Subject: Robotic mower for family gardens

Hello,

We sell garden equipment to home owners and want a camera-guided robotic lawn mower. Our customers will not lay a boundary wire. We expect to sell 50,000 a year.

It should look after a lawn of 700 m² within a 12-hour day, cutting 203 mm wide. The owner sets the cutting height from a phone, anywhere from 30 to 65 mm. It must climb 15°. It is rated at 60 W and should mow for 1.6 hours on a charge.

It has to fit under garden benches and on our shop shelves, so please stay within 670 mm long, 440 mm wide and 350 mm high, and under 14 kg. One person must be able to carry it with one hand.

It lives outdoors all season in sun, rain and wet clippings, and people will hose it down: IPX6. It will meet stones, tree trunks and furniture, and must notice when it touches something.

Safety follows EN 50636-2-107. Anyone standing over the machine must be able to stop it at once. It must also stop when lifted or tipped, and the blades must be still within 2 seconds.

Two things are fixed. Our charging dock gives 30 V and 2 A through two sprung contacts, 40 mm apart and 88 mm above the ground, on a head 120 mm high; the mower backs onto it. Owners also want to hide a round tracking tag, 32 mm across and 8 mm thick, in the machine.

Owners change blades themselves. Our workshops do the other repairs with ordinary tools.

Regards,
Product management, garden division

**Design reasoning**

**What the lawn and the owner ask**

At 0.4 m/s and 203 mm the mower passes 0.4 × 0.203 × 3600 = 292 m²/h. With a fifth lost to overlap and a fifth to turning, 187 m²/h remain, so 700 m² takes 3.7 h of mowing and two recharges.

The load cases are a 15° climb, one wheel carrying the whole weight (12.5 kg, 123 N), a carry by the handle (125 N at rest, 375 N in a jerk), a bump at full speed and a water jet.

**1. Two driven wheels behind, two casters in front, the disc between**

Four driven wheels would add 2 × 0.82 kg of gearmotors alone to a 12.5 kg machine with a 14 kg limit. They would also scrub the turf in every turn. Two wheels have the torque (decision 3).

The disc stands at X 300, the drive axle at X 482. The wheels' fronts overlap the blade circle by 24 mm in length, which keeps the mower at 603 mm. The swivelling casters still pass the blade tips by about 25 mm.

**2. The battery lies between the drive motors**

Laid on top of the cutter's lift, the pack would sit about 160 mm higher, and the mower would tip sooner on a slope. Between the motors it also loads the driven wheels.

Twelve 18650 cells of 2.5 Ah, six in series and two in parallel, hold 12 × 3.7 × 2.5 = 111 Wh. Cells of 2.1 Ah would hold 93 Wh and stop about 3 minutes short of 1.6 h at 60 W. A third row would widen the bay to about 38 mm each side of the middle, and the motors begin at 32 mm. So I keep two rows of the better cells. Above 100 Wh, the pack ships under the full rules for dangerous goods.

**3. Drive for 15°**

- Need per wheel: 123 N × sin 15° × 0.1045 m / 2 = 1.7 N m. Rolling drag at 15 % of the weight adds 1.0 N m.
- Motor and reducer: 3 N m rated, 6 N m peak, from a 25 W brushless motor and a 77:1 planetary. At 22.2 V it gives 0.4 m/s.
- Bearings: 123 N acts 35 mm outside the outer 6001 bearing, and the bearings stand 15 mm apart. The outer one sees 123 × 50 / 15 = 410 N. A side force of half the weight at the ground, 104.5 mm below, adds about 430 N; the sum, 840 N, is well inside its static rating of 2.36 kN.
- Shaft: it is weakest where the wheel's flat begins. Both loads together bend it there with 9.2 N m, about 70 MPa in stainless 303, which yields at about 240 MPa; fatigue at that notch has to be worked out.
- Structure: a die-cast A380 housing takes both bearings and the lip seal. At 6 N m its four screws, on a 40 mm radius, share 150 N; the bending pulls two of them with under 100 N each.

**4. Swinging blades on a plastic disc**

A rigid bar would put the disc's energy into any stone. Three 0.6 mm blades swing on shoulder screws at 75 mm radius. At 2,800 rpm each pulls outward with about 17 N, which holds it out to cut and lets it fold back. The tips sweep 203 mm.

**5. Only the cutter moves for height**

Raising the whole chassis would lift 123 N and shift the charging pins by up to 50 mm, while the dock's contacts stay at 88 mm. So the sealed motor cup slides on two Ø8 rods, driven by an M8 screw.

The screw stands 24 mm from the plane of the rods. With rods on a diameter of the cup it would stand 82 mm away, and 2 × 0.15 × 82 = 25 mm is almost the 27 mm guide length: it could jam. As placed, an estimated 17 N of cutter weight needs about 38 N at the screw, plus the bellows' force, which has to be measured, against 100 N rated.

The thread rises at 3°, below its friction angle, so it holds without a brake. An EPDM bellows closes the floor. Its folds hold about 89 mm of rubber for a greatest length of 79 mm.

**6. A sealed tub under a loose skin**

Sealing the outer skin would mean sealing wheel arches, handle, button and every seam. Instead, tub and lid (PP-GF30) form one dry room with a single silicone gasket, squeezed from 5.1 to 4.0 mm by 16 screws. A membrane vent equalises pressure. Hood, tail and body are ASA for the sun, and may leak at their seams.

**7. Cameras on metal**

Two cameras 64 mm apart measure distance, so they must stay parallel. Plastic bosses would creep in the sun. A die-cast carrier gives all three cameras one milled plane and reamed bores, and takes the processor's 3 W. Toughened glass on foam tape closes the window.

**8. Touch, lift and stop**

- The bumper hangs on four posts and gives 10 mm against two springs, 9 to 35 N each. Magnets and Hall sensors report it.
- The casters drop 4 mm when the mower is lifted, which Hall sensors also see. The casters miss a tip that keeps them loaded, so an inertial sensor on the main board senses tipping.
- The stop button is 110 mm wide, moves 3 mm and needs about 12 N. Its signal drops the relay that feeds the motor drivers, and a brake relay shorts the blade motor through 3.3 Ω.

**Making it, 50,000 a year**

- Injection moulding for housings, wheels, disc and cup: walls mostly 2 to 3.5 mm, draft on most drawn faces, screw bosses cored.
- Overmoulding for hub on sleeve, tyre on hub, and fork on stem.
- Die casting in A380 for axle housings, disc hub, carrier and heat sink; only seats and precise holes are machined.
- Sintering for the wheel sleeves; turning for wheel shafts and lead nut.
- Cold heading for stems, axles, pins, blade screws and lead screw.
- Blanking for blades and cell connectors; die cutting for foam.
- Rubber moulding for bellows, main gasket and key mat.
- Bought: gearmotors, cells, bearings, seals, cameras, glass, glands, switches, magnets and screws.

**Cables**

The wheel motors' leads follow the tub's side walls. The blade motor's lead has a free loop for the lift. Four sensor leads pass glands. Head and keypad plug into two M12 sockets on the lid, with loops long enough to connect while the top is held above it.

**Assembly**

1. Fit bushes, switch, key, battery socket and charging block to the tub.
2. Screw in the drive units from outside; fit the casters.
3. Fit bellows, rods, cutter, cup ring, lead screw and lift tower.
4. Fit sensors, heat sink and main board.
5. Insert the battery from below; close its hatch.
6. Fit gasket and lid; test for leaks.
7. Join body, tail and hood; plug in their leads and screw the top down.
8. Fit bumper, guards, wheels, shield and disc.

Blades come off with one screw each. The battery needs six hatch screws. A wheel needs its cover prised off and one M8 nut.

**Check against the brief**

- Size: met, 603 × 394 × 318 mm of 670 × 440 × 350 mm. Mass: met, 12.5 of 14 kg, still without the wheel brakes.
- Cutting width: met, 203 mm. Cutting height: met, 25 to 75 mm for 30 to 65 mm; setting it from a phone is to be tested.
- 700 m² in 12 h: met on paper, about 9.3 h with two charges of 2.8 h for the 2.5 Ah cells; turning time to be tested.
- 15° climb: torque met straight up, 2.7 of 3 N m; turning on the slope and grip on wet grass to be tested.
- 1.6 h: met on paper at a steady 60 W, where 111 Wh last 1.85 h when new; for how many charges the cells keep the 96 Wh needed has to be tested. The average may reach 111 / 1.6 = 69 W; cells of 2.1 Ah would allow only 58 W.
- 60 W: missed at rated load. The blade motor draws 2.5 A × 22.2 V = 56 W, and rolling and a 15° climb add 20 W before losses, so the controller slows the mower in heavy grass and on slopes. The average is to be tested.
- IPX6, EN 50636-2-107 and a season in sun and wet clippings: to be tested.
- No boundary wire: whether cameras and satellite antenna keep the mower on the lawn has to be tested.
- Blade stop in 2 s: estimated 1.6 s, to be tested.
- Stop by hand: met on paper, one wide button on top; pressed at one end, its middle sinks about 1.6 mm and 1.4 mm trips it, so the tolerances have to be worked out. Stop when lifted or tipped: missed for a lift by the handle. The casters sense a lift once the front leaves the ground, and the inertial sensor senses tipping. Both go through the controller; to be tested. The handle is at the rear, which rises first with the blades turning. The inertial sensor must allow a 15° slope, so on level ground the drive wheels can rise 336 × sin 15° = 87 mm before it trips. The tail needs a lift sensor too; its place has to be worked out.
- Blade change by the owner: met, one cross-recessed screw per blade. Workshop repairs: met with screwdrivers, hex keys, spanners, pliers and a bearing puller; welded battery packs and caster wheels are changed whole.
- Touch: partly met. The bumper senses the front and the sides back to X 362, up to about 90 mm high; a bar above it, a push straight from the side near its rear posts (X 312) or a knock in reverse is not felt. The controller reads these from the inertial sensor and the wheel motors' current; how light a touch they notice has to be tested. The springs take 0.44 J of the 1.0 J at full speed. So the controller slows the mower to 0.26 m/s near obstacles that the cameras see; at full speed the bumper reaches its stop, and whether its posts bear the other 0.56 J has to be worked out.
- Dock: met, pins 40 mm apart at 88 mm; charging takes 1.8 A × 24.9 V = 45 W of its 60 W; the body's rear edge, at 141 mm, passes over the 120 mm head. Tag: met, a capped Ø34 pocket in the floor, with 9 mm of depth for the tag's 8 mm.
- One-handed carry: a grip opening about 30 mm deep and 125 mm wide; the 125 N pull is only the weight at rest, so three times that, 375 N, is to be tested to cover a jerk.

One further trade-off and one danger remain. About 95 mm of grass stays uncut beside a wall; I have to ask the buyer whether owners will trim it. Standing still on a slope without power is missed: the wheels are then only braked electrically, and creep at an estimated 2 cm/s on 18°. A stopped mower could reach a road or a pond, so each wheel motor needs a spring-applied brake; room for it beside the battery has to be found.

The model that follows has neither these brakes nor the tail's lift sensor. I won't release it until both are in, the tip and touch sensing have passed their tests and the handle has held its pull.

design.py (build123d, millimetres) builds the pieces and their assembly, and ends with product, the parts list, where each made piece names the folder of its shop programs. Its other words: bodies: what moves as one, the first standing still; joins: how the copies of a body hold; joints: a tree, each at 0 in the pose drawn; stops: copies that meet at the end of a range; couples: gears, screws, belts and cables; rolls: how it runs on the floor; springs: their two ends; cables: drawn only; order: each copy with the way it comes from, and how far; show: about six seconds of the product at work; along: threaded on before the wire is fixed; slings: cloth or cord fast to two bodies; yearly: how many are made in a year; spec: the ratings, loads, sizes and flows of such a product; drives: what moves each axis; tools: tool points with their payload. Part 1 of 4:

FILE: design.py
"""Camera-guided robotic lawn mower, 203 mm cut. X runs rearward from the bumper's tip, the left side is -Y."""
import math
from functools import cache

from build123d import *


# ---------------------------------------------------------------- sizes: general
WALL, BODY_WALL, TUB_WALL = 3, 3.4, 3.5
DRAFT, PIN_DRAFT = 1.5, 0.6
PILOT = {2.9: 2.3, 3.5: 2.8, 4.2: 3.4}  # holes for thread-forming screws
CLEAR = {2.9: 3.3, 3.5: 4, 4.2: 4.7}
BOSS = {2.9: 6.2, 3.5: 7.4, 4.2: 8.6}

# axes
AXLE_X, AXLE_Z = 482, 104.5
CASTER_AXLE_X, CASTER_R = 146, 47
TRAIL, CASTER_Y, CASTER_DROP = 22, 86, 4
SWIVEL_X = CASTER_AXLE_X - TRAIL
CUTTER_X = 300
CUT_LOW, CUT_HIGH, CUT_HEIGHT = 25, 75, 65
BUMP_TRAVEL, BUMP_SWING, STOP_TRAVEL = 10, 0.9, 3  # the bumper gives rearward, and swings by an angle about its rear posts

# ---------------------------------------------------------------- sizes: skin
# hood and tail, from the foot up: nose x and z, tail x and z, half width, length of the nose's rounding
HOOD_ROWS = [(44, 142.5, 625, 142.5, 168, 140), (190, 268.2, 604, 263, 141.8, 84), (222, 294.5, 601.5, 285, 136, 68), (258, 311.4, 593, 292, 122, 52), (300, 309, 572, 293.2, 88, 40)]
HOOD_TAPER = 15
HOOD_FOOT, DECK_Z, DECK_T, SEAM_X, SEAM_GAP = 158, 271, 3.2, 454.5, 0.8
STRIP_NOSE_Z, STRIP_Z, STRIP_END = 146, 152, 255
HOOD_EDGE = [[(331, HOOD_FOOT), (340.5, HOOD_FOOT), (342, 168)], [(342, 168), (348, 208)], [(348, 208), (354, 248), (378, DECK_Z), (418, DECK_Z)]]
POD_ROWS = [(215.2, 318, 60), (256, 318, 60), (284, 315.2, 59), (420, 301.6, 53)]  # x, top, half width
POD_FOOT, POD_LEAN = 288, 4
LENS_Z, LENS_Y, LAMP_Y = 302, (-32, 0, 32), 16
WINDOW_HALF, WINDOW_H = 46, 18
WINDOW_SEAT, TAPE_T, GLASS_T, LENS_EYE, LAMP_EYE = 0.7, 0.4, 0.7, 13.4, 6.4
LIGHT_X0, LIGHT_X1, LIGHT_HALF = 286, 328, 32
PANEL_X, PANEL_Z, PANEL_L, PANEL_W = 426, 299.4, 34, 116
KEY_Y, KEY_D = (-39, -13, 13, 39), 15
RAIN_X, RAIN_Y, RAIN_Z = 352, 6, 307
RAIN_SPOTS = [(RAIN_X, -RAIN_Y), (RAIN_X, RAIN_Y)]
STOP_X, STOP_L, STOP_TOP, STOP_FOOT = 478, 35, 305.5, 283
STOP_W, STOP_SPRING_Y = 110, 40
GRIP_X0, GRIP_X1, GRIP_HALF = 543, 572, 62
HANDLE_Z, HANDLE_X0 = 265, 540.2
HANDLE_SCREWS = [(x, side * y) for x, y in ((577, 112), (551, 88)) for side in (-1, 1)]
TAIL_SCREWS = [(x, side * y) for x, y in ((470, 96), (522, 102)) for side in (-1, 1)]
HOOD_NOSE_SCREWS, HOOD_TOP_SCREWS = [(94, -45), (94, 45)], [(434, -88), (434, 88)]

# body: z, nose x, half width, length of the nose's rounding
BAND_ROWS = [(90, 20, 173.3, 130), (125, 26, 171, 132), (146, 47, 168.6, 137), (162, 66, 165.5, 132)]
BROW_ROWS = [(122, 24.2, 150, 118), (125.8, 24.6, 149, 118), (149, 48.6, 146, 122)]  # the lip over the nose's lower face
CHEEK_ROWS = [(88, 34, 173.2, 120), (113, 36, 172.7, 116), (134, 48, 167.5, 116)]  # the low crease that runs into the flank's panel
BACK_ROWS = [(135, 588.5), (160, 583.5), (190, 581.5), (222, 566), (240, 543), (276, 539)]  # z, x of the rear wall
BACK_HALF, FLANK_LEAN = 160, 0.217
BODY_FOOT, BACK_FOOT, FLAP_HALF = 96, 141, 122
ARCH_R, ARCH_LIP_R, ARCH_END, ARCH_Y = 119, 128, 35, 184
FLARE = [[(336, 85), (337, AXLE_Z)], [(337, AXLE_Z), (345, 215), (385, 264), (470, 264)], [(470, 264), (545, 264), (560, 212), (587, 178)]]
FLANK_Y = 182.5
FLANK_FACE = [[(208, 85), (220, 112)], [(220, 112), (234, 118), (242, 139), (257, 139)], [(257, 139), (385, 139)]]
FLANK_ROOT = [[(150, 85), (184, 122)], [(184, 122), (205, 144), (222, 157), (250, 157)], [(250, 157), (385, 157)]]
DECK_OPENING = [(140, 104, 416, 145.5), (228, 107, 415, 132.5), (276, 109, 414, 112)]  # z, x from, x to, half width
DECK_RIBS = (482, 510)
SHELF_X, SHELF_Z, SHELF_HALF = 542, 227, 62
REAR_SCREWS = [(550, -36), (550, 36)]
BODY_NOSE_SCREWS, BODY_FLANK_SCREWS = [(86, -84), (86, 84)], [(280, -151), (280, 151)]

# bumper
BUMPER_END, BUMPER_NOSE, BUMPER_TOP, BUMPER_FOOT, SKIRT_Z = 362, 19.5, 92, 61.5, 50
BUMPER_HALF = (173, 183)  # at the nose's shoulder and at the end
RAIL_Z, RAIL_H, RAIL_OUT = 76.5, 22, (19.5, 13)
SKIRT_POCKETS = [(257, 275), (285, 303), (313, 331), (341, 357)]
SKIRT_RIB_Y, LEDGE_RIBS, END_RIM = 101, (104, 214, 323), 2.5
TAB_Z, TAB_T, POST_D = 91.7, 4, 8
BUMPER_POSTS = [(60, -58), (60, 58), (312, -149), (312, 149)]
BUMP_SIDE, BUMP_RAMP = 4.2, 30  # side play at the front posts, and the slope of the V that centres them
BUMP_SPRING_Y, BUMP_SPRING_X = 20, (5.5, 47.2)
BUMP_SPRING, STOP_SPRING = (10, 1.2), (10, 0.8)  # outside and wire

# ---------------------------------------------------------------- sizes: wheels
WHEEL_Y, TREAD_W = 150, 44
RIM_R, TYRE_R, TEETH, TOOTH_FOOT, TOOTH_TIP = 91, 94.7, 24, 6, 3.3
RIM_TOP, WEB_Z = 40.5, 20.5
SLEEVE_HEX, SLEEVE_NECK, SLEEVE_EYE, SLEEVE_PLAY = 19, 16, 8.2, 0.06
TRIM_R, TRIM_TOP, LUGS = (83, 90.2), 43.7, 6
COVER_R, COVER_T, CAP_R, CAP_TOP, FLUTES = 82, 2.6, (31, 26), 47, 15
DISH = [(79.3, 45, 0), (75, 37.6, 0), (68, 26.5, 10), (48, 29.5, 0.5), (30, 42.7, 0)]  # from brim to cap: radius, height, rise of the flutes
CASTER_W, CASTER_TWIST = 30, 45
CASTER_SLOT_R, CASTER_SLOT_ARC, CASTER_SLOT_AT = (28.5, 33.5), 42, 64
CASTER_DISH = (26, 19, 1.2)  # from radius, to radius, depth
FORK_TOP, FORK_HALF, FORK_GAP, STEM_FOOT, STEM_TOP = 110, 21.4, 17.7, 96, 144.5
SWIVEL_Z = (113, 136)

# drive unit, measured outward from the middle
MOTOR_Y, GEAR_FLANGE_Y, HOUSING_Y, PAD_Y, HOUSING_FLANGE, HOUSING_END = 32, 112, 116, 137, 4, 149
MOTOR_D, GEAR_FLANGE_D, GEAR_BOLT_R, GEAR_RATIO = 42, 57, 24.5, 77
PAD_BOLT_R, PAD_BORE, HOUSING_SIDE = 40, 58, 70
SHAFT_D, SHAFT_FLAT, SHAFT_START, SHAFT_END = 12, 4.2, 104, 186  # 6001 bearings, 12 x 28 x 8
SEAT_D, LAND_D = SHAFT_D + 0.01, SHAFT_D - 0.02  # ground: k6 in the bearings, f7 in wheel, seal and gearmotor
BEARING_Y, COLLAR_D, END_FLOAT = (118, 133), 15, 0.3  # the float keeps the gearmotor's spigot from clamping the bearings

# ---------------------------------------------------------------- sizes: chassis
TUB_X0, TUB_X1, TUB_HALF, TUB_R = 168, 566, 125, 30
TUB_Z, FLOOR_Z, FLANGE_Z, LID_Z = 57, 118, 148, 155
FLANGE_OUT, SCREW_OUT, GROOVE = 14, 9.7, (-1, 4)
DEEP_X, BAY_R, CHIMNEY_R, CHIMNEY_Z = 338, 111, 62, 134
APRON_X0, APRON_X1, APRON_HALF = 42, 155.5, 112
KEEL, KEEL_Z = [(46.5, 36), (62, 36), (106, 14)], 48.5
LID_SCREWS = [(x, side * (TUB_HALF + SCREW_OUT)) for x in (198, 250, 342, 390, 432, 534) for side in (-1, 1)] + [(x, y) for x in (TUB_X0 - SCREW_OUT, TUB_X1 + SCREW_OUT) for y in (-50, 50)]
LID_TOP, PORCH_Z, STEP_Z, HUMP_Z = 226, 190, 214, 252
GLAND_SPOTS, VENT_SPOT = [(187, 34 * (k - 2.5)) for k in range(6)], (500, 62)
SWITCH_SPOT, KEY_SPOT = (440, -103), (440, 103)
TRACKER_SPOT, TRACKER_D = (536, 93), 34  # takes a tracker tag of 32 x 8
GUARD_X, GUARD_Y, GUARD_L, GUARD_W, GUARD_Z, GUARD_HOLES = 268, 110, 130, 52, 52, [(-35, -7), (35, -7)]
BLOCK_X, BLOCK_Z, BLOCK_HALF = (565.2, 581), (50.5, 103), 72
CHARGE_Y, CHARGE_Z, BLOCK_SCREW_Y, BLOCK_SEAT_X, CHARGE_LEAD_Y, CHARGE_SQUARE, CHARGE_CORES = 20, 88, 60, 573, 40, 4.2, [(-1.4, -0.7), (1.4, 0.7)]

# ---------------------------------------------------------------- sizes: cutter and lift, upward from the blades' underside, but rods, tower and lead screw from the ground
BLADE_L, BLADE_W, BLADE_T, BLADE_EYE, BLADE_HOLE, BLADE_BEVEL, PIVOT_R = 35, 18, 0.6, 9, 7.3, 15, 75  # 203 mm over the tips
DISC_R, DISC_Z, DISC_SEAT, DISC_BOLT_R, INSERT_TOP = 88, 1, 12, 15.5, 8.5
HUB_D, HUB_FLANGE, HUB_TOP, SET_SCREW_Z = 44, 17, 24.5, 20.8
CUP_Z, CUP_R, ARM_Z, CUP_TOP, SLEEVE_Z = 30, 43, 116, 133, (109, 135)
BLADE_MOTOR_D, BLADE_MOTOR_L, BLADE_MOTOR_BOLT_R = 52, 60, 18
SHIELD_R, SHIELD_T, SHIELD_BOLT_R, SKIRT_T = 107, 2.7, 33, 1.8
RING_Z, RING_BOLTS, BEAD_R, BEAD_H = 24, 6, (37.6, 40), 1.2  # the ring under the cup, and the bellows' bead that it holds
GUIDE_R, GUIDE_AT, ROD_Z, NUT_Z, LEAD = 82, 45, 122, 104, 1.25  # the rods stand close beside the screw, so that the cup cannot jam; its weight keeps their play closed
ROD_D, ROD_FLOAT = 8, 1.2  # h8; the second rod stands in slots and finds its own distance from the first
CLAMP_BOLT_R, CLAMP_BOLTS, CLAMP_T, SKIRT_SQUEEZE = 74, 8, 4.2, 0.4
RIM_BEAD_R, RIM_BEAD_W, RIM_BEAD_H, RIM_SQUEEZE = CHIMNEY_R + 1.5, (1.6, 1), 1.4, 0.75  # the bellows' bead that seals on the chimney's rim
SPIGOT_R, SPIGOT_H = CHIMNEY_R - 0.2, 1.5  # centres that bead on the rim
TOWER_X, TOWER_HALF, TOWER_TOP, TOWER_FEET = (-80, 101), 96, 217, [(x, y) for x in (-45, 25) for y in (-104, 104)]
LIFT_BOLTS = [(GUIDE_R + x, y) for x in (-9, 9) for y in (-9, 24)]
LEAD_TIP, LEAD_NECK, LEAD_TOP = 126, 201, 213
HOME_R, MOTOR_LEAD_Y = 59, -27

# ---------------------------------------------------------------- sizes: battery, boards and camera head
CELL_D, CELL_L, CELL_PITCH = 18.4, 65, 19.6  # 18650 cells
STRIP_T, TAB_W, TAB_HALF = 0.2, 9, 14.5
PACK_X, PACK_Z, PACK_L, PACK_W, PACK_HALF_H = 487, 102.3, 125, 46.4, 44.5
BAY_L, BAY_W, BAY_TOP, PACK_PLUG_X = 129, 50.4, 149, 52
PLUG_FLAT, SOCKET_FLAT = 4, 7.2  # they clock plug and socket to case, tub and each other
HATCH_Z, HATCH_T, HATCH_GASKET_T, HATCH_SCREWS = 51.6, 4, 2.1, [(PACK_X + x, y) for x in (-52, 0, 52) for y in (-40, 40)]
BOARD_T = 1.6
SINK_Z, SINK_T, SINK_PAD = 155, 2.5, (-30, -6, 56)  # the pad under the motor drivers: from, to, half width
MAIN_X, MAIN_Z, MAIN_SIZE, MAIN_HOLES = 467, 163, (118, 170), [(x, y) for x in (-37, 49) for y in (-70, 70)]
HALL_REACH, HALL_BOARD, HALL_LEAD_X = 18, (6.2, 22, 5.8), 9.5  # from the screw to the sensor; from, to, half width; where the lead leaves
HALL_CHIPS = [(HALL_REACH, 3.2), (HALL_REACH - 4, -0.6), (HALL_REACH - 3.5, -3)]  # two capacitors and a resistor, size 0603
TRAY_TAIL, TRAY_Z, TRAY_FLOOR, POTTING_Z = (-13, 7), (-4, 2), -2.8, 1.6  # from the underside of the tray's tongue
LIFT_HALL_Z, HOME_HALL_Z, STOP_HALL_Z = 152.5, 221.3, 275.2
BUMP_HALL, BUMP_HALL_TURN = (60, 78, 125.8), 147
MAGNET, BIG_MAGNET = (6, 3), (10, 5)  # each turns its south pole to its sensor
BUMP_MAGNET, HOME_MAGNET_Z, STOP_MAGNET_Z, STOP_LEAD_Y = (63, 81, 111.5), 132, 280.5, 25
KEYPAD_Z, KEYPAD_BOARD, KEYPAD_SCREWS = 286.8, (-30, 19, 58), [(PANEL_X + dx, y) for dx in (-14.6, 14.6) for y in (-53, 0, 53)]
KEYBOX_X, KEYBOX_HALF, KEYBOX_Z, KEYBOX_SCREWS = (386.5, 446.2), 61.5, (278.5, 292), [(x, y) for x in (400, 436) for y in (-68, 68)]
KEYBOX_SEAL, KEYPAD_PLUG_Z = (26, 3.5), 284.8  # half width and half height of the slot that the leads pass
HEAD_X, HEAD_HALF, HEAD_Z, HEAD_SCREWS = (222, 320), 50, 281, [(x, y) for x in (276, 310) for y in (-72, 72)]
HEAD_COVER_SCREWS, HEAD_LEAD, HEAD_COAX = [(x, y) for x in (246, 310) for y in (-45, 45)], (296, 0), [(-2.1, 3.6), (4.1, 0.7), (0, -4.2)]
HEAD_GASKET_T, HEAD_FRAME, HEAD_FRAME_T, HEAD_FRAME_H = 1.6, (5.5, 12.5), 1.8, 8  # the frame on the cover stands in from its ends and its sides
VISION_X, VISION_Z, VISION_SIZE, VISION_HOLES = 276, 296, (70, 80), [(x, side * y) for x, y in ((-30, 21), (30, 33)) for side in (-1, 1)]
LIGHT_PIPE, LENS_HOLE, LAMP_HOLE = (304, 0), 12, 5.1
LENS_X, CAMERA_SEAT_X, CAMERA_SEAT_TOP, CAMERA_EARS = 217.5, 226, 306, 18  # M12 lens holder, with its screws 18 apart
BMS_SIZE, BMS_Z = (118, 32), 36.5
BMS_TAPS, BMS_LEADS = [(k * CELL_PITCH, 13) for k in range(-2, 3)], [(-48, -13), (48, 13), (PACK_PLUG_X, 3), (PACK_PLUG_X, -3)]
KEYPAD_PLUG_Y, SOUNDER_Y, CAMERA_PORT_X, LAMP_PLUG_Y = -20, -26, -26, 11
MAIN_PLUGS = {"battery": (52, 4), "pack data": (53, 18), "dock": (52, 40), "main switch": (52, -22), "safety key": (52, -38), "left wheel": (-18, -78), "left wheel sensors": (-2, -79), "right wheel": (-18, 78),
              "right wheel sensors": (-2, 79), "disc": (-52, 4), "disc sensors": (-53, 19), "home": (-53, 33), "lift": (-53, 48), "right bumper": (-53, 68), "right caster": (-53, 78), "left bumper": (-53, -68),
              "left caster": (-53, -78), "head": (-53, -33), "keypad": (-53, -51)}
ANTENNA_X, ANTENNA_Y = 365, 73
TILT_SPOT = (20, 30)  # the inertial sensor on the main board, away from the motor drivers' heat

# ---------------------------------------------------------------- forms that many pieces share
SUB, CUT_TO = Mode.SUBTRACT, Mode.INTERSECT


def tan(degrees):
    return math.tan(math.radians(degrees))


def polar(r, degrees):
    return r * math.cos(math.radians(degrees)), r * math.sin(math.radians(degrees))


def turned(*points):
    """A solid of revolution about Z through (r, z) corners; a third number rounds that corner."""
    with BuildPart() as body:
        with BuildSketch(Plane.XZ) as half:
            Polygon(*[p[:2] for p in points], align=None)
            for r, z, radius in (p for p in points if len(p) == 3):
                fillet(half.vertices().sort_by_distance((r, z, 0))[0], radius)
        revolve(axis=Axis.Z)
    return body.part


def cone(d, z0, z1, draft=0.0):
    """A round of diameter d at z0, which widens toward z1 by the draft."""
    return turned((0, z0), (d / 2, z0), (d / 2 + abs(z1 - z0) * tan(draft), z1), (0, z1))


def ring(inside, outside, z0, z1):
    return turned((inside / 2, z0), (outside / 2, z0), (outside / 2, z1), (inside / 2, z1))


def drafted(sketch, z0, z1, draft):
    """The sketch at z0, drawn to z1 and narrowing by the draft."""
    flat = sketch if z1 > z0 else sketch.mirror(Plane.XZ)
    with BuildPart() as body:
        with BuildSketch(Plane((0, 0, z0), x_dir=(1, 0, 0), z_dir=(0, 0, z1 - z0))):
            add(flat)
        extrude(amount=abs(z1 - z0), taper=draft)
    return body.part


def oblong(x0, x1, y0, y1, r=0):
    with BuildSketch() as outline:
        with Locations(((x0 + x1) / 2, (y0 + y1) / 2)):
            RectangleRounded(x1 - x0, y1 - y0, r) if r else Rectangle(x1 - x0, y1 - y0)
    return outline.sketch


def slab(x0, x1, half, z0, z1, r=0, draft=0.0, y=0):
    """A block with round corners, of the given size at z0, narrowing toward z1."""
    return drafted(oblong(x0, x1, y - half, y + half, r), z0, z1, draft)


def rib(a, b, root, tip, t=2.2, draft=0.6):
    """A rib from a to b in plan, t thick at its root."""
    way = Vector(*b) - Vector(*a)
    return slab(0, way.length, t / 2, root, tip, 0, draft).moved(Location((*a, 0), math.degrees(math.atan2(way.Y, way.X))))


def screw_bosses(spots, screw, mouth, root, floor=None):
    """Adds bosses from root to mouth to the part in hand, cored from the mouth to floor."""
    with Locations(*spots):
        add(cone(BOSS[screw], mouth, root, 0.6))
        add(cone(PILOT[screw] + 0.15, mouth, root if floor is None else floor, -PIN_DRAFT), mode=SUB)


def holes(spots, d, z0, z1, draft=0.0):
    with Locations(*spots):
        add(cone(d, z0, z1, draft), mode=SUB)


def bush_seats(d, z0, z1):
    """The bore of a sleeve that takes a flanged bush from each end; the seats have the bush's nominal size."""
    r = d / 2
    return turned((0, z0), (r + 0.5, z0), (r, z0 + 0.5), (r, z0 + 8), (r - 0.6, z0 + 8), (r - 0.5, z1 - 8), (r, z1 - 8), (r, z1 - 0.5), (r + 0.5, z1), (0, z1))


def rod_socket(d, length, floor, mouth, lead):
    """A round seat, or a slot that is longer by length, with a lead-in beyond its mouth."""
    with BuildSketch() as outline:
        SlotOverall(d + length, d, 90) if length else Circle(d / 2)
    return drafted(outline.sketch, mouth, floor, 0) + drafted(outline.sketch, mouth, lead, -12)


def magnet_post(magnet, tip, root):
    """A hollow post with a magnet's seat at its tip."""
    r, floor, lean = magnet[0] / 2 + 0.05, tip + math.copysign(magnet[1], root - tip), abs(root - tip) * tan(PIN_DRAFT)
    return turned((r + 0.05, tip), (r + 1.4, tip), (r + 1.4 + lean, root), (r - 0.5 - lean, root), (r - 0.5, floor), (r, floor))


def hall_cradle(depth):
    """About a sensor's screw: the rib whose two ears keep its tray from turning."""
    x, half = TRAY_TAIL[0] + 5, TRAY_TAIL[1] + 0.15
    return rib((x, -half - 2.2), (x, half + 2.2), -depth, 2.4) - slab(x - 3, x + 3, half, 0, 3, 0, -3)


def around(r, count, start=0):
    return [polar(r, start + k * 360 / count) for k in range(count)]


def sector(r0, r1, arc, z0, z1, draft=0.0):
    """A piece of a ring, about the X axis."""
    with BuildSketch() as outline:
        with BuildLine():
            ThreePointArc(*[polar(r0, a) for a in (-arc / 2, 0, arc / 2)])
            ThreePointArc(*[polar(r1, a) for a in (-arc / 2, 0, arc / 2)])
            for a in (-arc / 2, arc / 2):
                Line(polar(r0, a), polar(r1, a))
        make_face()
    return drafted(outline.sketch, z0, z1, draft)


def inset(corners, w):
    """A clockwise polygon, moved inward by w."""
    inward = [Vector(b[1] - a[1], a[0] - b[0]).normalized() for a, b in zip(corners, corners[1:] + corners[:1])]
    moves = [(m + n) * (w / (1 + m.dot(n))) for m, n in zip(inward[-1:] + inward[:-1], inward)]
    return [(x + v.X, y + v.Y) for (x, y), v in zip(corners, moves)]


def closed(spans):
    """Bezier spans, closed by a straight line."""
    return [*spans, [spans[-1][-1], spans[0][0]]]


def wire(outline):
    return Wire([Edge.make_bezier(*span) if len(span) > 2 else Edge.make_line(*span) for span in outline])


def across(spans, half=400):
    """A side profile of (x, z) Bezier spans or corners, drawn right across the mower."""
    spans = [s if isinstance(s, list) else [s] for s in spans]
    path = [p for a, b in zip(spans, spans[1:] + spans[:1]) for p in (a, [a[-1], b[0]]) if len(p) > 1 and p[0] != p[-1]]
    return Solid.extrude(Face(wire([[Vector(x, -half, z) for x, z in span] for span in path])), (0, 2 * half, 0))


def skinned(*bands):
    """A solid through bands of outlines. A band runs from its first outline to its last and is drawn toward those between."""
    faces = [Face.make_bezier_surface([list(span) for span in spans]) for band in bands for spans in zip(*band)]
    body = Solid(Shell([*faces, Face(wire(bands[0][0])), Face(wire(bands[-1][-1]))]))
    return body.fix()


def flowing(outlines):
    """A smooth solid from the first outline to the last, which rounds off those between."""
    middle = lambda a, b: [[(p + q) / 2 for p, q in zip(s, t)] for s, t in zip(a, b)]
    joints = [outlines[0], *(middle(a, b) for a, b in zip(outlines[1:-2], outlines[2:-1])), outlines[-1]]
    return skinned(*zip(joints, outlines[1:-1], joints[1:]))


def both_sides(side, at):
    """The right half of an outline in plan with its mirror image, put in space by at(x, y)."""
    return [[at(x, y) for x, y in span] for span in side] + [[at(x, -y) for x, y in span[::-1]] for span in side[::-1]]


def nose_span(nose, half, length, full=0.74):
    return [(nose, 0), (nose, full * half), (nose + (1 - full) * length, half), (nose + length, half)]


def plan(nose, nose_z, tail, tail_z, half, nose_length, taper, tail_length=30, tail_full=0.9):
    """An outline seen from above: a round nose, flanks that taper, a square tail with soft corners."""
    a, b, narrow = nose + nose_length, tail - tail_length, half - taper
    waist, corner = a + 0.3 * (b - a), tail_full * tail_length
    side = [nose_span(nose, half, nose_length), [(a, half), (waist, half), (b, narrow)], [(b, narrow), (b + corner, narrow - taper * corner / (b - waist)), (tail, tail_full * narrow), (tail, 0)]]
    return both_sides(side, lambda x, y: Vector(x, y, nose_z + (tail_z - nose_z) * (x - nose) / (tail - nose)))


def facing(origin, way):
    """A place whose Z points the given way, with its Y up."""
    return Location(Plane(origin, x_dir=Vector(0, 0, 1).cross(Vector(way)), z_dir=way))


# ---------------------------------------------------------------- the skin; w is the depth under the outer face
@cache
def hood_form(w=0):
    return flowing([plan(n + 0.4 * w, nz - 0.93 * w, t - 0.8 * w, tz - 0.93 * w, half - 0.77 * w, length, HOOD_TAPER) for n, nz, t, tz, half, length in HOOD_ROWS])


@cache
def pod_form(w=0):
    def section(x, top, half, lean=0):
        at = lambda y, z: Vector(x + (w + (z - POD_FOOT) * tan(lean) if lean else 0), y, z)
        top, half, foot = top - w, half - w, 270 - w
        side = [[(half + 4, foot), (half + 1, top - 16)], [(half + 1, top - 16), (half, top), (half - 18, top)]]
        return closed([*[[at(y, z) for y, z in s] for s in side], [at(half - 18, top), at(18 - half, top)], *[[at(-y, z) for y, z in s[::-1]] for s in side[::-1]]])
    face, brow, back, end = section(*POD_ROWS[0], POD_LEAN), *(section(*row) for row in POD_ROWS[1:])
    return skinned((face, brow, back), (back, end))


def pod_top(x):
    (x0, z0, _), (x1, z1, _) = POD_ROWS[2:]
    return z0 + (z1 - z0) * (x - x0) / (x1 - x0)


POD_FACE = facing((POD_ROWS[0][0] + (LENS_Z - POD_FOOT) * tan(POD_LEAN), 0, LENS_Z), (-1, 0, tan(POD_LEAN)))


def shifted(spans, dx, dz):
    return [[(x + dx, z + dz) for x, z in span] for span in spans]


def past_hood():
    """All that lies under the hood's edge and behind its seam."""
    end = SEAM_X - SEAM_GAP / 2
    return across([(-60, HOOD_FOOT), *shifted(HOOD_EDGE, -0.5, 0), (end - 0.2, DECK_Z), (end + 0.8, 380), (720, 380), (720, 60), (-60, 60)])


def past_tail():
    start = SEAM_X + SEAM_GAP / 2
    return across([(720, DECK_Z), (start + 0.2, DECK_Z), (start - 0.8, 380), (-60, 380), (-60, 60), (720, 60)])


def strip_edge():
    return [[(-60, STRIP_NOSE_Z), (58, STRIP_NOSE_Z)], [(58, STRIP_NOSE_Z), (64, STRIP_NOSE_Z), (74, STRIP_Z), (80, STRIP_Z)], [(STRIP_END, STRIP_Z), (STRIP_END + 2, HOOD_FOOT)]]


def over_deck(w=0):
    """All that lies over the body's deck, on which hood and tail stand."""
    return across(shifted([*strip_edge(), *HOOD_EDGE, [(720, DECK_Z), (720, 380)], [(-60, 380)]], 0.77 * w, -w * DECK_T / BODY_WALL))


def hood_bosses(spots, screw, mouth):
    """Adds bosses that hang from the skin of hood or tail, cored up to it"""
    for x, y in spots:
        add(cone(BOSS[screw], mouth, mouth + 45, 0.6).moved(Pos(x, y)) & hood_form(WALL / 2))
        add(cone(PILOT[screw] + 0.15, mouth, mouth + 45, -PIN_DRAFT).moved(Pos(x, y)) & hood_form(WALL * 0.8), mode=SUB)


def keybox_outline(out, z0, z1, draft=0.0):
    """The line on which the keypad's cover seals, moved outward."""
    return slab(KEYBOX_X[0] - out, KEYBOX_X[1] + out, KEYBOX_HALF + out, z0, z1, 5 + out, draft)


def make_hood():
    with BuildPart() as hood:
        add([hood_form(), pod_form()])
        add([hood_form(WALL), pod_form(WALL)], mode=SUB)
        add(past_hood(), mode=SUB)
        # camera window and light window
        add(slab(-WINDOW_HALF, WINDOW_HALF, WINDOW_H / 2, 2, -7, 5).moved(facing(POD_FACE.position, (-1, 0, 0))), mode=SUB)
        add(slab(LIGHT_X0 + 5, LIGHT_X1 - 5, LIGHT_HALF - 5, 320, 305, 4), mode=SUB)
        # level seat for the control panel
        seat = slab(PANEL_X - PANEL_L / 2 - 2.7, PANEL_X + PANEL_L / 2 + 2.7, PANEL_W / 2 + 2.7, PANEL_Z + 4, PANEL_Z - 2.6, 8, 3)
        add([seat & hood_form(WALL / 3), seat & pod_form(WALL / 3)])
        add(slab(PANEL_X - PANEL_L / 2 - 0.4, PANEL_X + PANEL_L / 2 + 0.4, PANEL_W / 2 + 0.4, PANEL_Z, 310, 6), mode=SUB)
        holes([(PANEL_X, y) for y in KEY_Y], KEY_D + 0.8, 290, 305)
        screw_bosses(KEYPAD_SCREWS, 2.9, KEYPAD_Z + BOARD_T, PANEL_Z - 2, PANEL_Z - 2.2)
        # the wall on which the keypad's cover seals
        land = KEYBOX_Z[1] + 1
        wall = keybox_outline(1, land, 312, -0.6) - keybox_outline(-1.2, land, 312, 0.6)
        add([wall & hood_form(WALL / 2), wall & pod_form(WALL / 2)])
        hood_bosses(KEYBOX_SCREWS, 2.9, KEYBOX_Z[1])
        # seats of the rain pins, and the well in which a drop joins them
        with Locations(*RAIN_SPOTS):
            add(cone(8, RAIN_Z - 8, RAIN_Z - 0.5, 1))
            add(cone(2.94, RAIN_Z - 9, RAIN_Z), mode=SUB)
        add(slab(RAIN_X - 3.3, RAIN_X + 3.3, RAIN_Y + 3.3, RAIN_Z, 315, 3.2, -3), mode=SUB)
        hood_bosses(HEAD_SCREWS, 3.5, HEAD_Z + WALL)
        hood_bosses(HOOD_TOP_SCREWS, 4.2, DECK_Z)
        hood_bosses(HOOD_NOSE_SCREWS, 4.2, STRIP_Z)
    return hood.part


def hood_top(x):
    x0, z0, x1, z1 = HOOD_ROWS[-1][:4]
    return z0 + (z1 - z0) * (x - x0) / (x1 - x0)


def make_nose_strip():
    with BuildPart() as strip:
        add(hood_form())
        add(across([*shifted(strip_edge(), -0.3, 0), (-60, HOOD_FOOT)]), mode=CUT_TO)
        add(hood_form(WALL + 0.6), mode=SUB)
    return strip.part


def grip_opening(w=0):
    return slab(GRIP_X0 - 1.2 - w, GRIP_X1 + 1.2 + w, GRIP_HALF + 1.2 + w, 305, 255, 12 + w, 2)


def stop_outline(more, z0, z1, draft):
    return slab(STOP_X - STOP_L / 2 - more, STOP_X + STOP_L / 2 + more, STOP_W / 2 + more, z0, z1, 10 + more, draft)


def tail_crown(w=0):
    """The low swell that runs from the stop button to the grip."""
    ridge = across([(STOP_X - 6, 297 - w), (STOP_X + 9, 301 - w), (575, 292.6 - w), (575, 280), (STOP_X - 6, 280)])
    return ridge & slab(STOP_X - 20 + w, 577 - w, 106 - w, 291 - w, 303 - w, 36 - w, 65)


def make_tail():
    with BuildPart() as tail:
        add([hood_form(), tail_crown()])
        add([hood_form(WALL), tail_crown(WALL)], mode=SUB)
        add([grip_opening(2.6) & hood_form(WALL / 2), grip_opening(2.6) & tail_crown(WALL / 2)])
        add(grip_opening(), mode=SUB)
        collar = stop_outline(2.8, STOP_FOOT + 2, 310, -0.6)
        add([collar & hood_form(WALL / 3), collar & tail_crown(WALL / 3)])
        add(stop_outline(0.6, STOP_FOOT, 312, 0.6), mode=SUB)
        add(past_tail(), mode=SUB)
        hood_bosses(TAIL_SCREWS, 4.2, DECK_Z)
        hood_bosses(HANDLE_SCREWS, 3.5, DECK_Z + 1)
    return tail.part


def handle_form(w=0):
    rows = (DECK_Z + w / 3, 602 - w, 134.4 - w), (DECK_Z - 1.6 + w / 2, 601.8 - 1.1 * w, 134.2 - 1.1 * w), (HANDLE_Z + w, 593 - w / 3, 127 - w / 3)
    rim, shoulder, floor = (plan(400, z, x, z, half, 30, 12, 30) for z, x, half in rows)
    notch = slab(480, GRIP_X1 + 0.3 + w, GRIP_HALF + 0.3 + w, DECK_Z + 3, 260, 11 + w, -8)
    return skinned((floor, shoulder), (shoulder, rim)).cut(notch, slab(300, HANDLE_X0 + w, 200, DECK_Z + 3, 260, 0, -2))


def make_handle():
    with BuildPart() as handle:
        add(handle_form())
        add(handle_form(2.4), mode=SUB)
        with Locations(*HANDLE_SCREWS):
            add(cone(11, DECK_Z + 1, HANDLE_Z + 2.2, 2))
            add(cone(7.4, DECK_Z - 1.2, HANDLE_Z - 1, 2), mode=SUB)
        holes(HANDLE_SCREWS, CLEAR[3.5], HANDLE_Z, DECK_Z + 2)
    return handle.part


def arch_spans(r):
    k = 4 / 3 * tan(90 / 4)
    j, (ex, ez) = 4 / 3 * tan((90 - ARCH_END) / 4), polar(r, ARCH_END)
    spans = [[(-r - 0.6, 85 - AXLE_Z), (-r, 0)], [(-r, 0), (-r + 1.5, k * r), (-k * r, r), (0, r)], [(0, r), (j * r, r), (ex - j * ez, ez + j * ex), (ex, ez)]]
    return shifted(spans, AXLE_X, AXLE_Z)


def fender_form(w=0):
    """The right wheel arch: a lip, and a hollow flare that runs into the upper wall."""
    def outline(spans, y):
        end = spans[-1][-1]
        spans = [*spans[:-1], [*spans[-1][:-1], (end[0] + 0.6 * w, end[1] - 0.9 * w)]]
        spans = closed([*spans, [spans[-1][-1], (AXLE_X, AXLE_Z - 19.5)]])
        return [[Vector(x, y(x, z), z) for x, z in span] for span in spans]
    wall = lambda x, z: BACK_HALF - 4 - FLANK_LEAN * (z - HOOD_FOOT) - 0.045 * (x - 340)
    shrunk = lambda x, z, by: (x + by * (AXLE_X - x) / math.hypot(AXLE_X - x, AXLE_Z - z), z + by * (AXLE_Z - z) / math.hypot(AXLE_X - x, AXLE_Z - z))
    lip = outline(arch_spans(ARCH_LIP_R - w), lambda x, z: ARCH_Y - w - 0.02 * (z - BODY_FOOT))
    throat = outline(arch_spans(ARCH_LIP_R + 2 - w), lambda x, z: wall(x, z) + 6 - 0.7 * w)
    root, sunk = (outline([[shrunk(*p, w + by) for p in span] for span in FLARE], lambda x, z: wall(x, z) - w - 2 * by) for by in (0, 14))
    return skinned((lip, throat, root), (root, sunk))


def flank_form(w=0):
    """The raised panel on the right flank."""
    def outline(share, y):
        spans = [[(x + share * (u - x) + 0.3 * w, z + share * (v - z) - 0.65 * w) for (x, z), (u, v) in zip(a, b)] for a, b in zip(FLANK_FACE, FLANK_ROOT)]
        return [[Vector(x, y(x, z) - w, z) for x, z in span] for span in closed([*spans, [spans[-1][-1], (spans[-1][-1][0], spans[0][0][1])]])]
    face = lambda x, z: FLANK_Y - 0.035 * (z - BODY_FOOT) - 0.052 * (BUMPER_END - x)
    root = lambda x, z: BAND_ROWS[0][2] - 2.6 - 0.105 * (z - BODY_FOOT)
    return skinned((outline(0, face), outline(0.4, lambda x, z: root(x, z) + 2.4), outline(1, root)), (outline(1, root), outline(1.02, lambda x, z: root(x, z) - 18)))


@cache
def body_form(w=0):
    band = [plan(nose + w * k, z - w * drop, 430, z - w * drop, half - w, length, 6) for (z, nose, half, length), k, drop in zip(BAND_ROWS, (1, 0.95, 0.9, 0.5), (1, 0.4, 0.5, 1))]
    back = [plan(300 + w, z - 0.4 * w, x - 0.9 * w, z - 0.4 * w, BACK_HALF - FLANK_LEAN * (z - HOOD_FOOT) - 0.9 * w, 30, 11, 16, 0.97) for z, x in BACK_ROWS]
    sides = [fender_form(w), flank_form(w)]
    whole = skinned(*zip(band, band[1:])).fuse(flowing(back))
    for side in sides:
        whole = whole.fuse(side, side.mirror(Plane.XZ))
    return whole.cut(over_deck(w), slab(SHELF_X - w, 620, SHELF_HALF + w, SHELF_Z - w, 290, 6 + w, -1))


def under_body():
    """All that lies under the body's lower edge, in its arches and beside its rear flap."""
    x, z = AXLE_X + polar(ARCH_R, ARCH_END)[0], AXLE_Z + polar(ARCH_R, ARCH_END)[1]
    front, *arch = arch_spans(ARCH_R)
    room = across([(-60, BODY_FOOT), (front[1][0] - 0.3, BODY_FOOT), *arch, (x + 1.5, BACK_FOOT), (720, BACK_FOOT), (720, 20), (-60, 20)])
    return room.fuse(*(slab(x - 8, 620, 50, z + 0.5, BACK_FOOT - 9, 0, -1.5, y=side * (FLAP_HALF + 50)) for side in (-1, 1)))


def deck_opening():
    return Solid.make_loft([oblong(x0, x1, -half, half, 24).face().outer_wire().moved(Pos(0, 0, z)) for z, x0, x1, half in DECK_OPENING], ruled=True)


def band_relief(rows, end):
    """A swell that stands a little proud of the body's band and sinks into it again."""
    outlines = [plan(nose, z, end, z, half, length, 9) for z, nose, half, length in rows]
    return skinned(*zip(outlines, outlines[1:])) - over_deck()


STOP_HALL = Pos(STOP_X, HALL_REACH, STOP_HALL_Z) * Rot(0, 0, -90)


def make_body():
    with BuildPart() as body:
        add(body_form())
        add(band_relief(BROW_ROWS, 240))
        add(band_relief(CHEEK_ROWS, 340))
        add(body_form(BODY_WALL), mode=SUB)
        add([under_body(), deck_opening()], mode=SUB)
        screw_bosses(BODY_NOSE_SCREWS, 4.2, FLOOR_Z + TUB_WALL, STRIP_Z - 2, STRIP_Z - 2.4)
        with Locations(*BODY_FLANK_SCREWS):
            add([cone(BOSS[4.2], FLANGE_Z + WALL, HOOD_FOOT - 1, 1), cone(BOSS[4.2], HOOD_FOOT + 9, HOOD_FOOT - 1, 1)])
        holes(BODY_FLANK_SCREWS, PILOT[4.2] + 0.15, FLANGE_Z + WALL, HOOD_FOOT + 7, -PIN_DRAFT)
        holes(HOOD_NOSE_SCREWS, CLEAR[4.2], STRIP_Z - 5, STRIP_Z + 1)
        holes(HOOD_TOP_SCREWS + TAIL_SCREWS, CLEAR[4.2], DECK_Z - 5, DECK_Z + 1)
        holes(REAR_SCREWS, CLEAR[4.2], SHELF_Z - 5, SHELF_Z + 1)
        # a rib that keeps the seam's rain from the hood, slit for the stop sensor's lead
        add([rib((SEAM_X, STOP_LEAD_Y + side * 1.6), (SEAM_X, side * 112), DECK_Z - 1, DECK_Z + 21, 2.4) for side in (-1, 1)])
        # under the stop button: spring seats and the sensor's boss
        with Locations((STOP_X, -STOP_SPRING_Y), (STOP_X, STOP_SPRING_Y)):
            add(turned((5.4, DECK_Z - 1), (7.4, DECK_Z - 1), (7.2, DECK_Z + 6), (5.6, DECK_Z + 6)))
        with Locations(STOP_HALL):
            deck = DECK_Z - 1 - STOP_HALL_Z
            add([cone(BOSS[3.5], 0, deck, 1), cone(BOSS[3.5], deck - 6, deck, 1), hall_cradle(-deck)])
            add(cone(PILOT[3.5] + 0.1, 0, -9, -PIN_DRAFT), mode=SUB)
        # ribs under the deck, which carry a blow on the stop button and the pull of the handle
        add([rib((x, -135), (x, 135), DECK_Z - 2, DECK_Z - 14, 2.4) & body_form(BODY_WALL / 2) for x in DECK_RIBS])
    return body.part


def rear_cover_form(w=0):
    side = across([(SHELF_X - 20, 263 - 1.2 * w), (SHELF_X + 1.5, 263 - 1.2 * w), (561 - w, 238.5 - 0.4 * w), (562 - w, SHELF_Z - 10), (SHELF_X - 20, SHELF_Z - 10)])
    return side & slab(SHELF_X + 0.4 + w, 566 - w, SHELF_HALF - 0.4 - w, SHELF_Z - w, 270, 7 - w, 1)


def make_rear_cover():
    with BuildPart() as cover:
        add(rear_cover_form())
        add(rear_cover_form(2.2), mode=SUB)
        for x, y in REAR_SCREWS:
            add(cone(12.6, SHELF_Z, 270, 1).moved(Pos(x, y)) & rear_cover_form(1))
            add(cone(12.6, SHELF_Z, SHELF_Z + 2, 1).moved(Pos(x, y)))
        holes(REAR_SCREWS, 8.8, SHELF_Z + 2.5, 270, 1)
        holes(REAR_SCREWS, CLEAR[4.2], SHELF_Z - 1, SHELF_Z + 3)
    return cover.part


def bumper_outline(z, out=0.0, swell=0.0):
    """The bumper's line at height z, moved out by a length and by a share of the rail's depth."""
    nose, side = BUMPER_NOSE - out - swell * RAIL_OUT[0], out + swell * RAIL_OUT[1]
    a, b, shoulder = BUMPER_HALF[0] + side, BUMPER_HALF[1] + side, BUMPER_NOSE + 130
    front = nose_span(nose, a, shoulder - nose)
    front[2] = (front[2][0], a - 2.5)
    half = [front, [(shoulder, a), (250, a + 2.6), (215, b - 2.4), (BUMPER_END + 12, b + 0.2)]]
    spans = both_sides(half, lambda x, y: Vector(x, y, z))
    return [*spans[:2], [spans[1][-1], spans[2][0]], *spans[2:]]


@cache
def bumper_form(w=0):
    """Skirt, half-round rail, and a ledge whose lip stands inside the body."""
    h, line = RAIL_H / 2 - w, bumper_outline
    shoulder, brow = line(RAIL_Z + h + 0.4, -w), line(BUMPER_TOP - 0.85 * w, -w - 0.3)
    ledge, top = line(BUMPER_TOP + 2.2 - 0.85 * w, -0.8 * w - 8), line(BUMPER_TOP + 7 + w, -0.6 * w - 8.2)
    waist, foot, hem = line(RAIL_Z - h - 0.4, -w), line(BUMPER_FOOT + 0.2 * w, -w - 0.3), line(SKIRT_Z + 6 + 0.2 * w, -w - 5)
    crown = line(RAIL_Z, -w, 1)
    return skinned((line(SKIRT_Z - 2 - w, -w - 5.3), hem), (hem, foot), (foot, waist), (waist, line(RAIL_Z - h, -w, 0.75), line(RAIL_Z - 0.75 * h, -w, 1), crown),
                   (crown, line(RAIL_Z + 0.75 * h, -w, 1), line(RAIL_Z + h, -w, 0.75), shoulder), (shoulder, brow), (brow, ledge), (ledge, top))


def under_bumper():
    """All that lies under the skirt, which is cut away beside the casters, and behind the ends."""
    edge = [(-60, SKIRT_Z - 1.5), (63, SKIRT_Z - 1.5), (66, BUMPER_FOOT + 0.5), (110, BUMPER_FOOT + 0.5), (136, SKIRT_Z), (BUMPER_END, SKIRT_Z)]
    return across([*edge, (BUMPER_END, 140), (480, 140), (480, 0), (-60, 0)])


def bumper_band(z0, out0, z1, out1):
    return skinned((bumper_outline(z0, out0), bumper_outline(z1, out1)))


def bumper_window(x, y):
    """Room for a front post. The springs press its V on the post, which centres the bumper; a push from the side also drives it rearward."""
    ramp = x - BUMP_SIDE * tan(BUMP_RAMP)
    with BuildSketch() as outline:
        Polygon((x, y), (ramp, y + BUMP_SIDE), (x - BUMP_TRAVEL, y + BUMP_SIDE), (x - BUMP_TRAVEL, y - BUMP_SIDE), (ramp, y - BUMP_SIDE), align=None)
        offset(amount=POST_D / 2)
    return drafted(outline.sketch, TAB_Z - 1, TAB_Z + TAB_T + 1, 0)


BUMP_MAGNETS = [(BUMP_MAGNET[0], side * BUMP_MAGNET[1]) for side in (-1, 1)]


def make_bumper():
    with BuildPart() as bumper:
        add(bumper_form())
        # the rim at its ends, ribs on the ledge, lugs between the skirt's pockets, and a rib on each side of the nose
        add(bumper_form(-0.8) & slab(BUMPER_END - END_RIM, BUMPER_END + 1, 220, SKIRT_Z - 1, BODY_FOOT - 0.6))
        ledge, lugs = bumper_band(BUMPER_TOP - 0.5, -2.6, BODY_FOOT - 0.6, -3.4), bumper_band(SKIRT_Z - 3, -2.8, BUMPER_FOOT + 0.5, -0.9)
        add([ledge & slab(x - 5, x + 5, 220, BUMPER_TOP - 1, BODY_FOOT, 0, 20) for x in LEDGE_RIBS])
        add([lugs & slab(a[1], b[0], 220, SKIRT_Z + 4, BUMPER_FOOT + 1) for a, b in zip(SKIRT_POCKETS, SKIRT_POCKETS[1:])])
        add([lugs & rib((0, side * SKIRT_RIB_Y), (55, side * SKIRT_RIB_Y), BUMPER_FOOT + 1, SKIRT_Z - 3, 3) for side in (-1, 1)])
        add([bumper_form(WALL), under_bumper()], mode=SUB)
        # tabs that hang on the tub's posts: windows in front, slots behind
        inside = bumper_form(WALL / 2)
        for x, y in BUMPER_POSTS[:2]:
            add(drafted(oblong(0, x + 11, *sorted((y - math.copysign(16, y), y + math.copysign(34, y))), 6), TAB_Z, TAB_Z + TAB_T, 2) & inside)
            add(bumper_window(x, y), mode=SUB)
        for x, y in BUMPER_POSTS[2:]:
            add(drafted(oblong(x - 30, x + 18, *sorted((y - math.copysign(11, y), math.copysign(200, y))), 6), TAB_Z, TAB_Z + TAB_T, 2) & inside)
            add(slab(x - BUMP_TRAVEL - POST_D / 2, x + POST_D / 2 + 2.5, POST_D / 2 + 0.3, TAB_Z - 1, TAB_Z + TAB_T + 1, 3.9, y=y), mode=SUB)
        # spring pockets and the posts of the two magnets
        for y in (-BUMP_SPRING_Y, BUMP_SPRING_Y):
            add(cone(BUMP_SPRING[0] + 3.4, 20, 1, 0.6).moved(facing((0, y, RAIL_Z), (1, 0, 0))) & inside)
            add(cone(BUMP_SPRING[0] + 0.4, BUMP_SPRING_X[0], 21, 0.6).moved(facing((0, y, RAIL_Z), (1, 0, 0))), mode=SUB)
        with Locations(*BUMP_MAGNETS):
            add(magnet_post(BIG_MAGNET, BUMP_MAGNET[2] + BIG_MAGNET[1], TAB_Z + TAB_T - 0.5))
        add([across([(x0, SKIRT_Z + 4), (x1, SKIRT_Z + 4), (x1, SKIRT_Z + 9.5), (x0, SKIRT_Z + 9.5)]) - inside for x0, x1 in SKIRT_POCKETS], mode=SUB)
    return bumper.part


def make_stop_button():
    with BuildPart() as button:
        add(stop_outline(0, STOP_FOOT, STOP_TOP, 0.8))
        chamfer(button.edges().group_by(Axis.Z)[-1], 1.4)
        add(stop_outline(2.4, STOP_FOOT, STOP_FOOT + 2, 1))
        add(stop_outline(-2.4, STOP_FOOT, STOP_TOP - 2.5, 0.8), mode=SUB)
        # spring tubes, which also end the stroke, and the magnet's post
        tip, root = DECK_Z + 6 + STOP_TRAVEL, STOP_TOP - 2.5
        with Locations((STOP_X, -STOP_SPRING_Y), (STOP_X, STOP_SPRING_Y)):
            add(turned((5.6, tip), (7, tip), (7.25, root), (5.35, root)))
        with Locations((STOP_X, 0)):
            add(magnet_post(MAGNET, STOP_MAGNET_Z, root))
    return button.part

def make_light_panel():
    seat = lambda x, up: (x, pod_top(x) + up)
    with BuildPart() as panel:
        add(slab(LIGHT_X0, LIGHT_X1, LIGHT_HALF, 309, 320, 7, 3))
        add(across([seat(LIGHT_X0 - 1, 0), seat(LIGHT_X1 + 1, 0), seat(LIGHT_X1 + 1, 2.4), seat(LIGHT_X0 - 1, 1.3)]), mode=CUT_TO)
        add(slab(LIGHT_X0 + 5.3, LIGHT_X1 - 5.3, LIGHT_HALF - 5.3, 316, 305, 4, 1) & across([seat(LIGHT_X0, 0.5), seat(LIGHT_X1, 0.5), seat(LIGHT_X1, -1.2), seat(LIGHT_X0, -1.2)]))
    return panel.part


def make_bezel():
    """Lies on the pod's face; Z points forward."""
    with BuildPart() as bezel:
        add(slab(-WINDOW_HALF - 5, WINDOW_HALF + 5, WINDOW_H / 2 + 3.5, 0, 1.8, 9, 5))
        # its back lies parallel to the carrier's face, on the lens gasket
        add(slab(-WINDOW_HALF + 0.4, WINDOW_HALF - 0.4, WINDOW_H / 2 - 0.5, 0, -5, 5, 3))
        add(slab(-60, 60, 20, GASKET_GAP, -5).moved(POD_FACE.inverse() * CARRIER_FACE), mode=SUB)
        add(slab(-WINDOW_HALF + 1, WINDOW_HALF - 1, WINDOW_H / 2 - 0.4, WINDOW_SEAT, 2, 5), mode=SUB)
        holes([(y, 0) for y in LENS_Y], LENS_EYE, -4, 1, 1)
        holes([(y, 0) for y in (-LAMP_Y, LAMP_Y)], LAMP_EYE, -4, 1, 1)
    return bezel.part


def pane(t):
    return slab(-WINDOW_HALF + 1.2, WINDOW_HALF - 1.2, WINDOW_H / 2 - 0.6, 0, t, 4.8)


def make_window_tape():
    """Double-sided acrylic foam tape: it bonds and seals the glass, and lets the bezel grow under it."""
    with BuildPart() as tape:
        add(pane(TAPE_T))
        holes([(y, 0) for y in LENS_Y], LENS_EYE + 0.2, 0, TAPE_T)
        holes([(y, 0) for y in (-LAMP_Y, LAMP_Y)], LAMP_EYE + 0.2, 0, TAPE_T)
    return tape.part


def make_window():
    return pane(GLASS_T)


def make_control_panel():
    with BuildPart() as panel:
        add(slab(-PANEL_L / 2, PANEL_L / 2, PANEL_W / 2, 0, 1, 5.6))
        holes([(0, y) for y in KEY_Y], KEY_D + 0.8, 0, 1)
    return panel.part


def make_key_mat():
    """Stands on the keypad board, which presses its bead, drawn free, against the hood; each key has a stem over its switch."""
    top = PANEL_Z - 2.6 - KEYPAD_Z - BOARD_T
    with BuildPart() as mat:
        add(slab(-11, 11, 49.5, 0, top, 4, 1))
        add(slab(-9.2, 9.2, 47.7, 0, top - 1, 2.4, 1), mode=SUB)
        add(slab(-10.7, 10.7, 49.2, top, top + 1, 3.7, 10) - slab(-9.1, 9.1, 47.6, top, top + 1, 2.1, -10))
        with Locations(*[(0, y) for y in KEY_Y]):
            add(turned((0, 5.2), (2.5, 5.2), (2.7, top - 0.5), (KEY_D / 2, top - 0.5), (KEY_D / 2 - 0.1, top + 4.3, 1), (0, top + 4.3)))
    return mat.part


KEYBOX_SLOT = facing((KEYBOX_X[0], 0, KEYPAD_PLUG_Z), (-1, 0, 0))
KEYPAD_LEADS = [(KEYPAD_PLUG_Y, 4), (-KEYPAD_PLUG_Y, 3), (-1.5, 1.2), (1.5, 1.2)]  # y and diameter


def seal_outline(out, z0, z1, draft=0.0):
    half, high = KEYBOX_SEAL
    return slab(-half - out, half + out, high + out, z0, z1, 3 + out, draft)


def make_keypad_cover():
    """Shuts the keypad board in under the hood; the sounder is heard through a mesh in its floor"""
    floor, top = KEYBOX_Z
    with BuildPart() as cover:
        add([keybox_outline(1.5, top, floor, 1), keybox_outline(2.8, top, top - 1.8, 2)])
        for x, y in KEYBOX_SCREWS:
            add(slab(x - 4, x + 4, 5.4, top, top - 3.6, 3.6, 2, y=y - math.copysign(1.4, y)))
        add(keybox_outline(-0.4, top, floor + 1.8, 1), mode=SUB)
        holes(KEYBOX_SCREWS, CLEAR[2.9], top - 4, top)
        holes([(PANEL_X, SOUNDER_Y)], 5, floor, top)
        add(seal_outline(0, -2, 3).moved(KEYBOX_SLOT), mode=SUB)
    return cover.part


def make_keypad_gasket():
    """Closed-cell foam, drawn free: the cover squeezes it to 1"""
    with BuildPart() as gasket:
        add(keybox_outline(2.8, 0, 1.5))
        add(keybox_outline(-1.2, 0, 1.5), mode=SUB)
    return gasket.part


def make_keypad_seal():
    """Drawn free, 0.6 a side over its slot; it is threaded on the leads before their plugs are crimped"""
    with BuildPart() as seal:
        add([seal_outline(1.6, 1.4, 2.9, 2), seal_outline(0.6, 1.4, -1, 1), seal_outline(0.55, -1, -2.8, 20)])
        for y, d in KEYPAD_LEADS:
            holes([(-y, 0)], d, -3, 3)
    return seal.part


# ---------------------------------------------------------------- drive wheels; Z points outward from the tread's inner face
def rim_form():
    middle = TREAD_W / 2
    return turned((0, 0), (RIM_R - 0.4, 0), (RIM_R - 0.05, middle - 2.5), (RIM_R + 1, middle - 1.5), (RIM_R + 1.05, middle), (RIM_R + 1, middle + 1.5), (RIM_R - 0.05, middle + 2.5), (RIM_R - 0.35, RIM_TOP), (0, RIM_TOP))


def flatted(d, flat, z0, z1, draft=0.0):
    """A round with a flat on top."""
    with BuildSketch() as outline:
        Circle(d / 2)
        with Locations((0, flat + d / 2)):
            Rectangle(2 * d, d, mode=SUB)
    return drafted(outline.sketch, z0, z1, draft)


def sleeve_bore(z0, z1):
    return flatted(SHAFT_D + SLEEVE_PLAY, SHAFT_FLAT + SLEEVE_PLAY / 2, z0, z1)


def make_wheel_sleeve():
    """Moulded into the hub. It takes the torque from the shaft's flat, and the nut clamps it on the shaft's shoulder"""
    with BuildPart() as sleeve:
        add([hexagon(SLEEVE_HEX, 0, WEB_Z), cone(SLEEVE_NECK, WEB_Z, WEB_Z + WALL)])
        add([sleeve_bore(0, WEB_Z - 0.5), cone(SLEEVE_EYE, 0, WEB_Z + WALL)], mode=SUB)
        add(cone(SHAFT_D + 1.3, 0, 0.6, -45), mode=SUB)
    return sleeve.part


def make_wheel_hub():
    with BuildPart() as hub:
        add(rim_form())
        add([cone(2 * RIM_R - 6.4, WEB_Z, -1, 0.9), cone(2 * RIM_R - 6.4, WEB_Z + WALL, RIM_TOP + 1, 0.9)], mode=SUB)
        add(cone(SLEEVE_HEX + 8, 0, WEB_Z, 0.8))
        add(turned((47, WEB_Z), (47.3, 8), (49, 8), (49.3, WEB_Z)))
        with PolarLocations(0, 12, 15):
            add(rib((12.5, 0), (RIM_R - 2, 0), WEB_Z, 5, 2.2))
        add([hexagon(SLEEVE_HEX, 0, WEB_Z), cone(SLEEVE_NECK, WEB_Z, WEB_Z + WALL)], mode=SUB)
        with PolarLocations(0, LUGS):
            add(sector(COVER_R - 4.5, COVER_R + 0.35, 11, WEB_Z, WEB_Z + 4), mode=SUB)
    return hub.part


def make_tyre():
    with BuildPart() as tyre:
        for face, start in ((0, 0), (TREAD_W, 180 / TEETH)):
            with BuildSketch(mode=Mode.PRIVATE) as row:
                Circle(TYRE_R)
                with PolarLocations(0, TEETH, start):
                    Polygon((TYRE_R - 1, -TOOTH_FOOT / 2), (AXLE_Z, -TOOTH_TIP / 2), (AXLE_Z, TOOTH_TIP / 2), (TYRE_R - 1, TOOTH_FOOT / 2), align=None)
            add(drafted(row.sketch, TREAD_W / 2, face, 0.6))
        add([rim_form(), cone(2 * RIM_R - 0.7, RIM_TOP, TREAD_W + 1, 2)], mode=SUB)
    return tyre.part


def trim_lug(play, z0, z1):
    with BuildSketch() as outline:
        Polygon((TRIM_R[0] - 2.5, -5.4 - play), (TRIM_R[1] + 4 * play, -1.8), (TRIM_R[1] + 4 * play, 1.8), (TRIM_R[0] - 2.5, 5.4 + play), align=None)
    return drafted(outline.sketch, z0, z1, 0)


def make_trim_ring():
    with BuildPart() as trim:
        add(turned((TRIM_R[0], RIM_TOP), (TRIM_R[1], RIM_TOP), (TRIM_R[1] - 0.1, TRIM_TOP, 0.6), (TRIM_R[0] + 0.1, TRIM_TOP, 0.6)))
        with PolarLocations(0, LUGS, 90):
            add(trim_lug(0.3, TRIM_TOP - 1.6, TRIM_TOP + 1), mode=SUB)
    return trim.part


def pleated(r, z, rise):
    """A circle that rises to a sharp crest at each flute."""
    pitch = 360 / FLUTES
    reach = 4 / 3 * tan(pitch / 4) * r
    span = [Vector(r, 0, z + rise), Vector(r, reach, z - rise / 3), Vector(r, -reach, z - rise / 3).rotate(Axis.Z, pitch), Vector(*polar(r, pitch), z + rise)]
    return [[point.rotate(Axis.Z, 90 + k * pitch) for point in span] for k in range(FLUTES)]


def dish_form(w=0):
    """The cover's fluted face with its cap, and all that lies behind it."""
    edge, back, (foot, top) = COVER_R - 0.7 * w, RIM_TOP - 16 - w, (r - 0.4 * w for r in CAP_R)
    brim, *hollow = (pleated(r + k * w, z - w, rise) for (r, z, rise), k in zip(DISH, (0.25, 0.4, 0.3, 0, -0.4)))
    with BuildPart() as dish:
        add(turned((0, back), (edge + 0.2, back), (edge - 0.05, TRIM_TOP - w), (0, TRIM_TOP - w)))
        add(skinned((brim, hollow[0]), hollow), mode=SUB)
        add(turned((0, CAP_TOP - 8 - w), (foot + 3, CAP_TOP - 8 - w), (top, CAP_TOP - w), (5, CAP_TOP - 2.5 - w), (0, CAP_TOP - 2.5 - w)))
    return dish.part
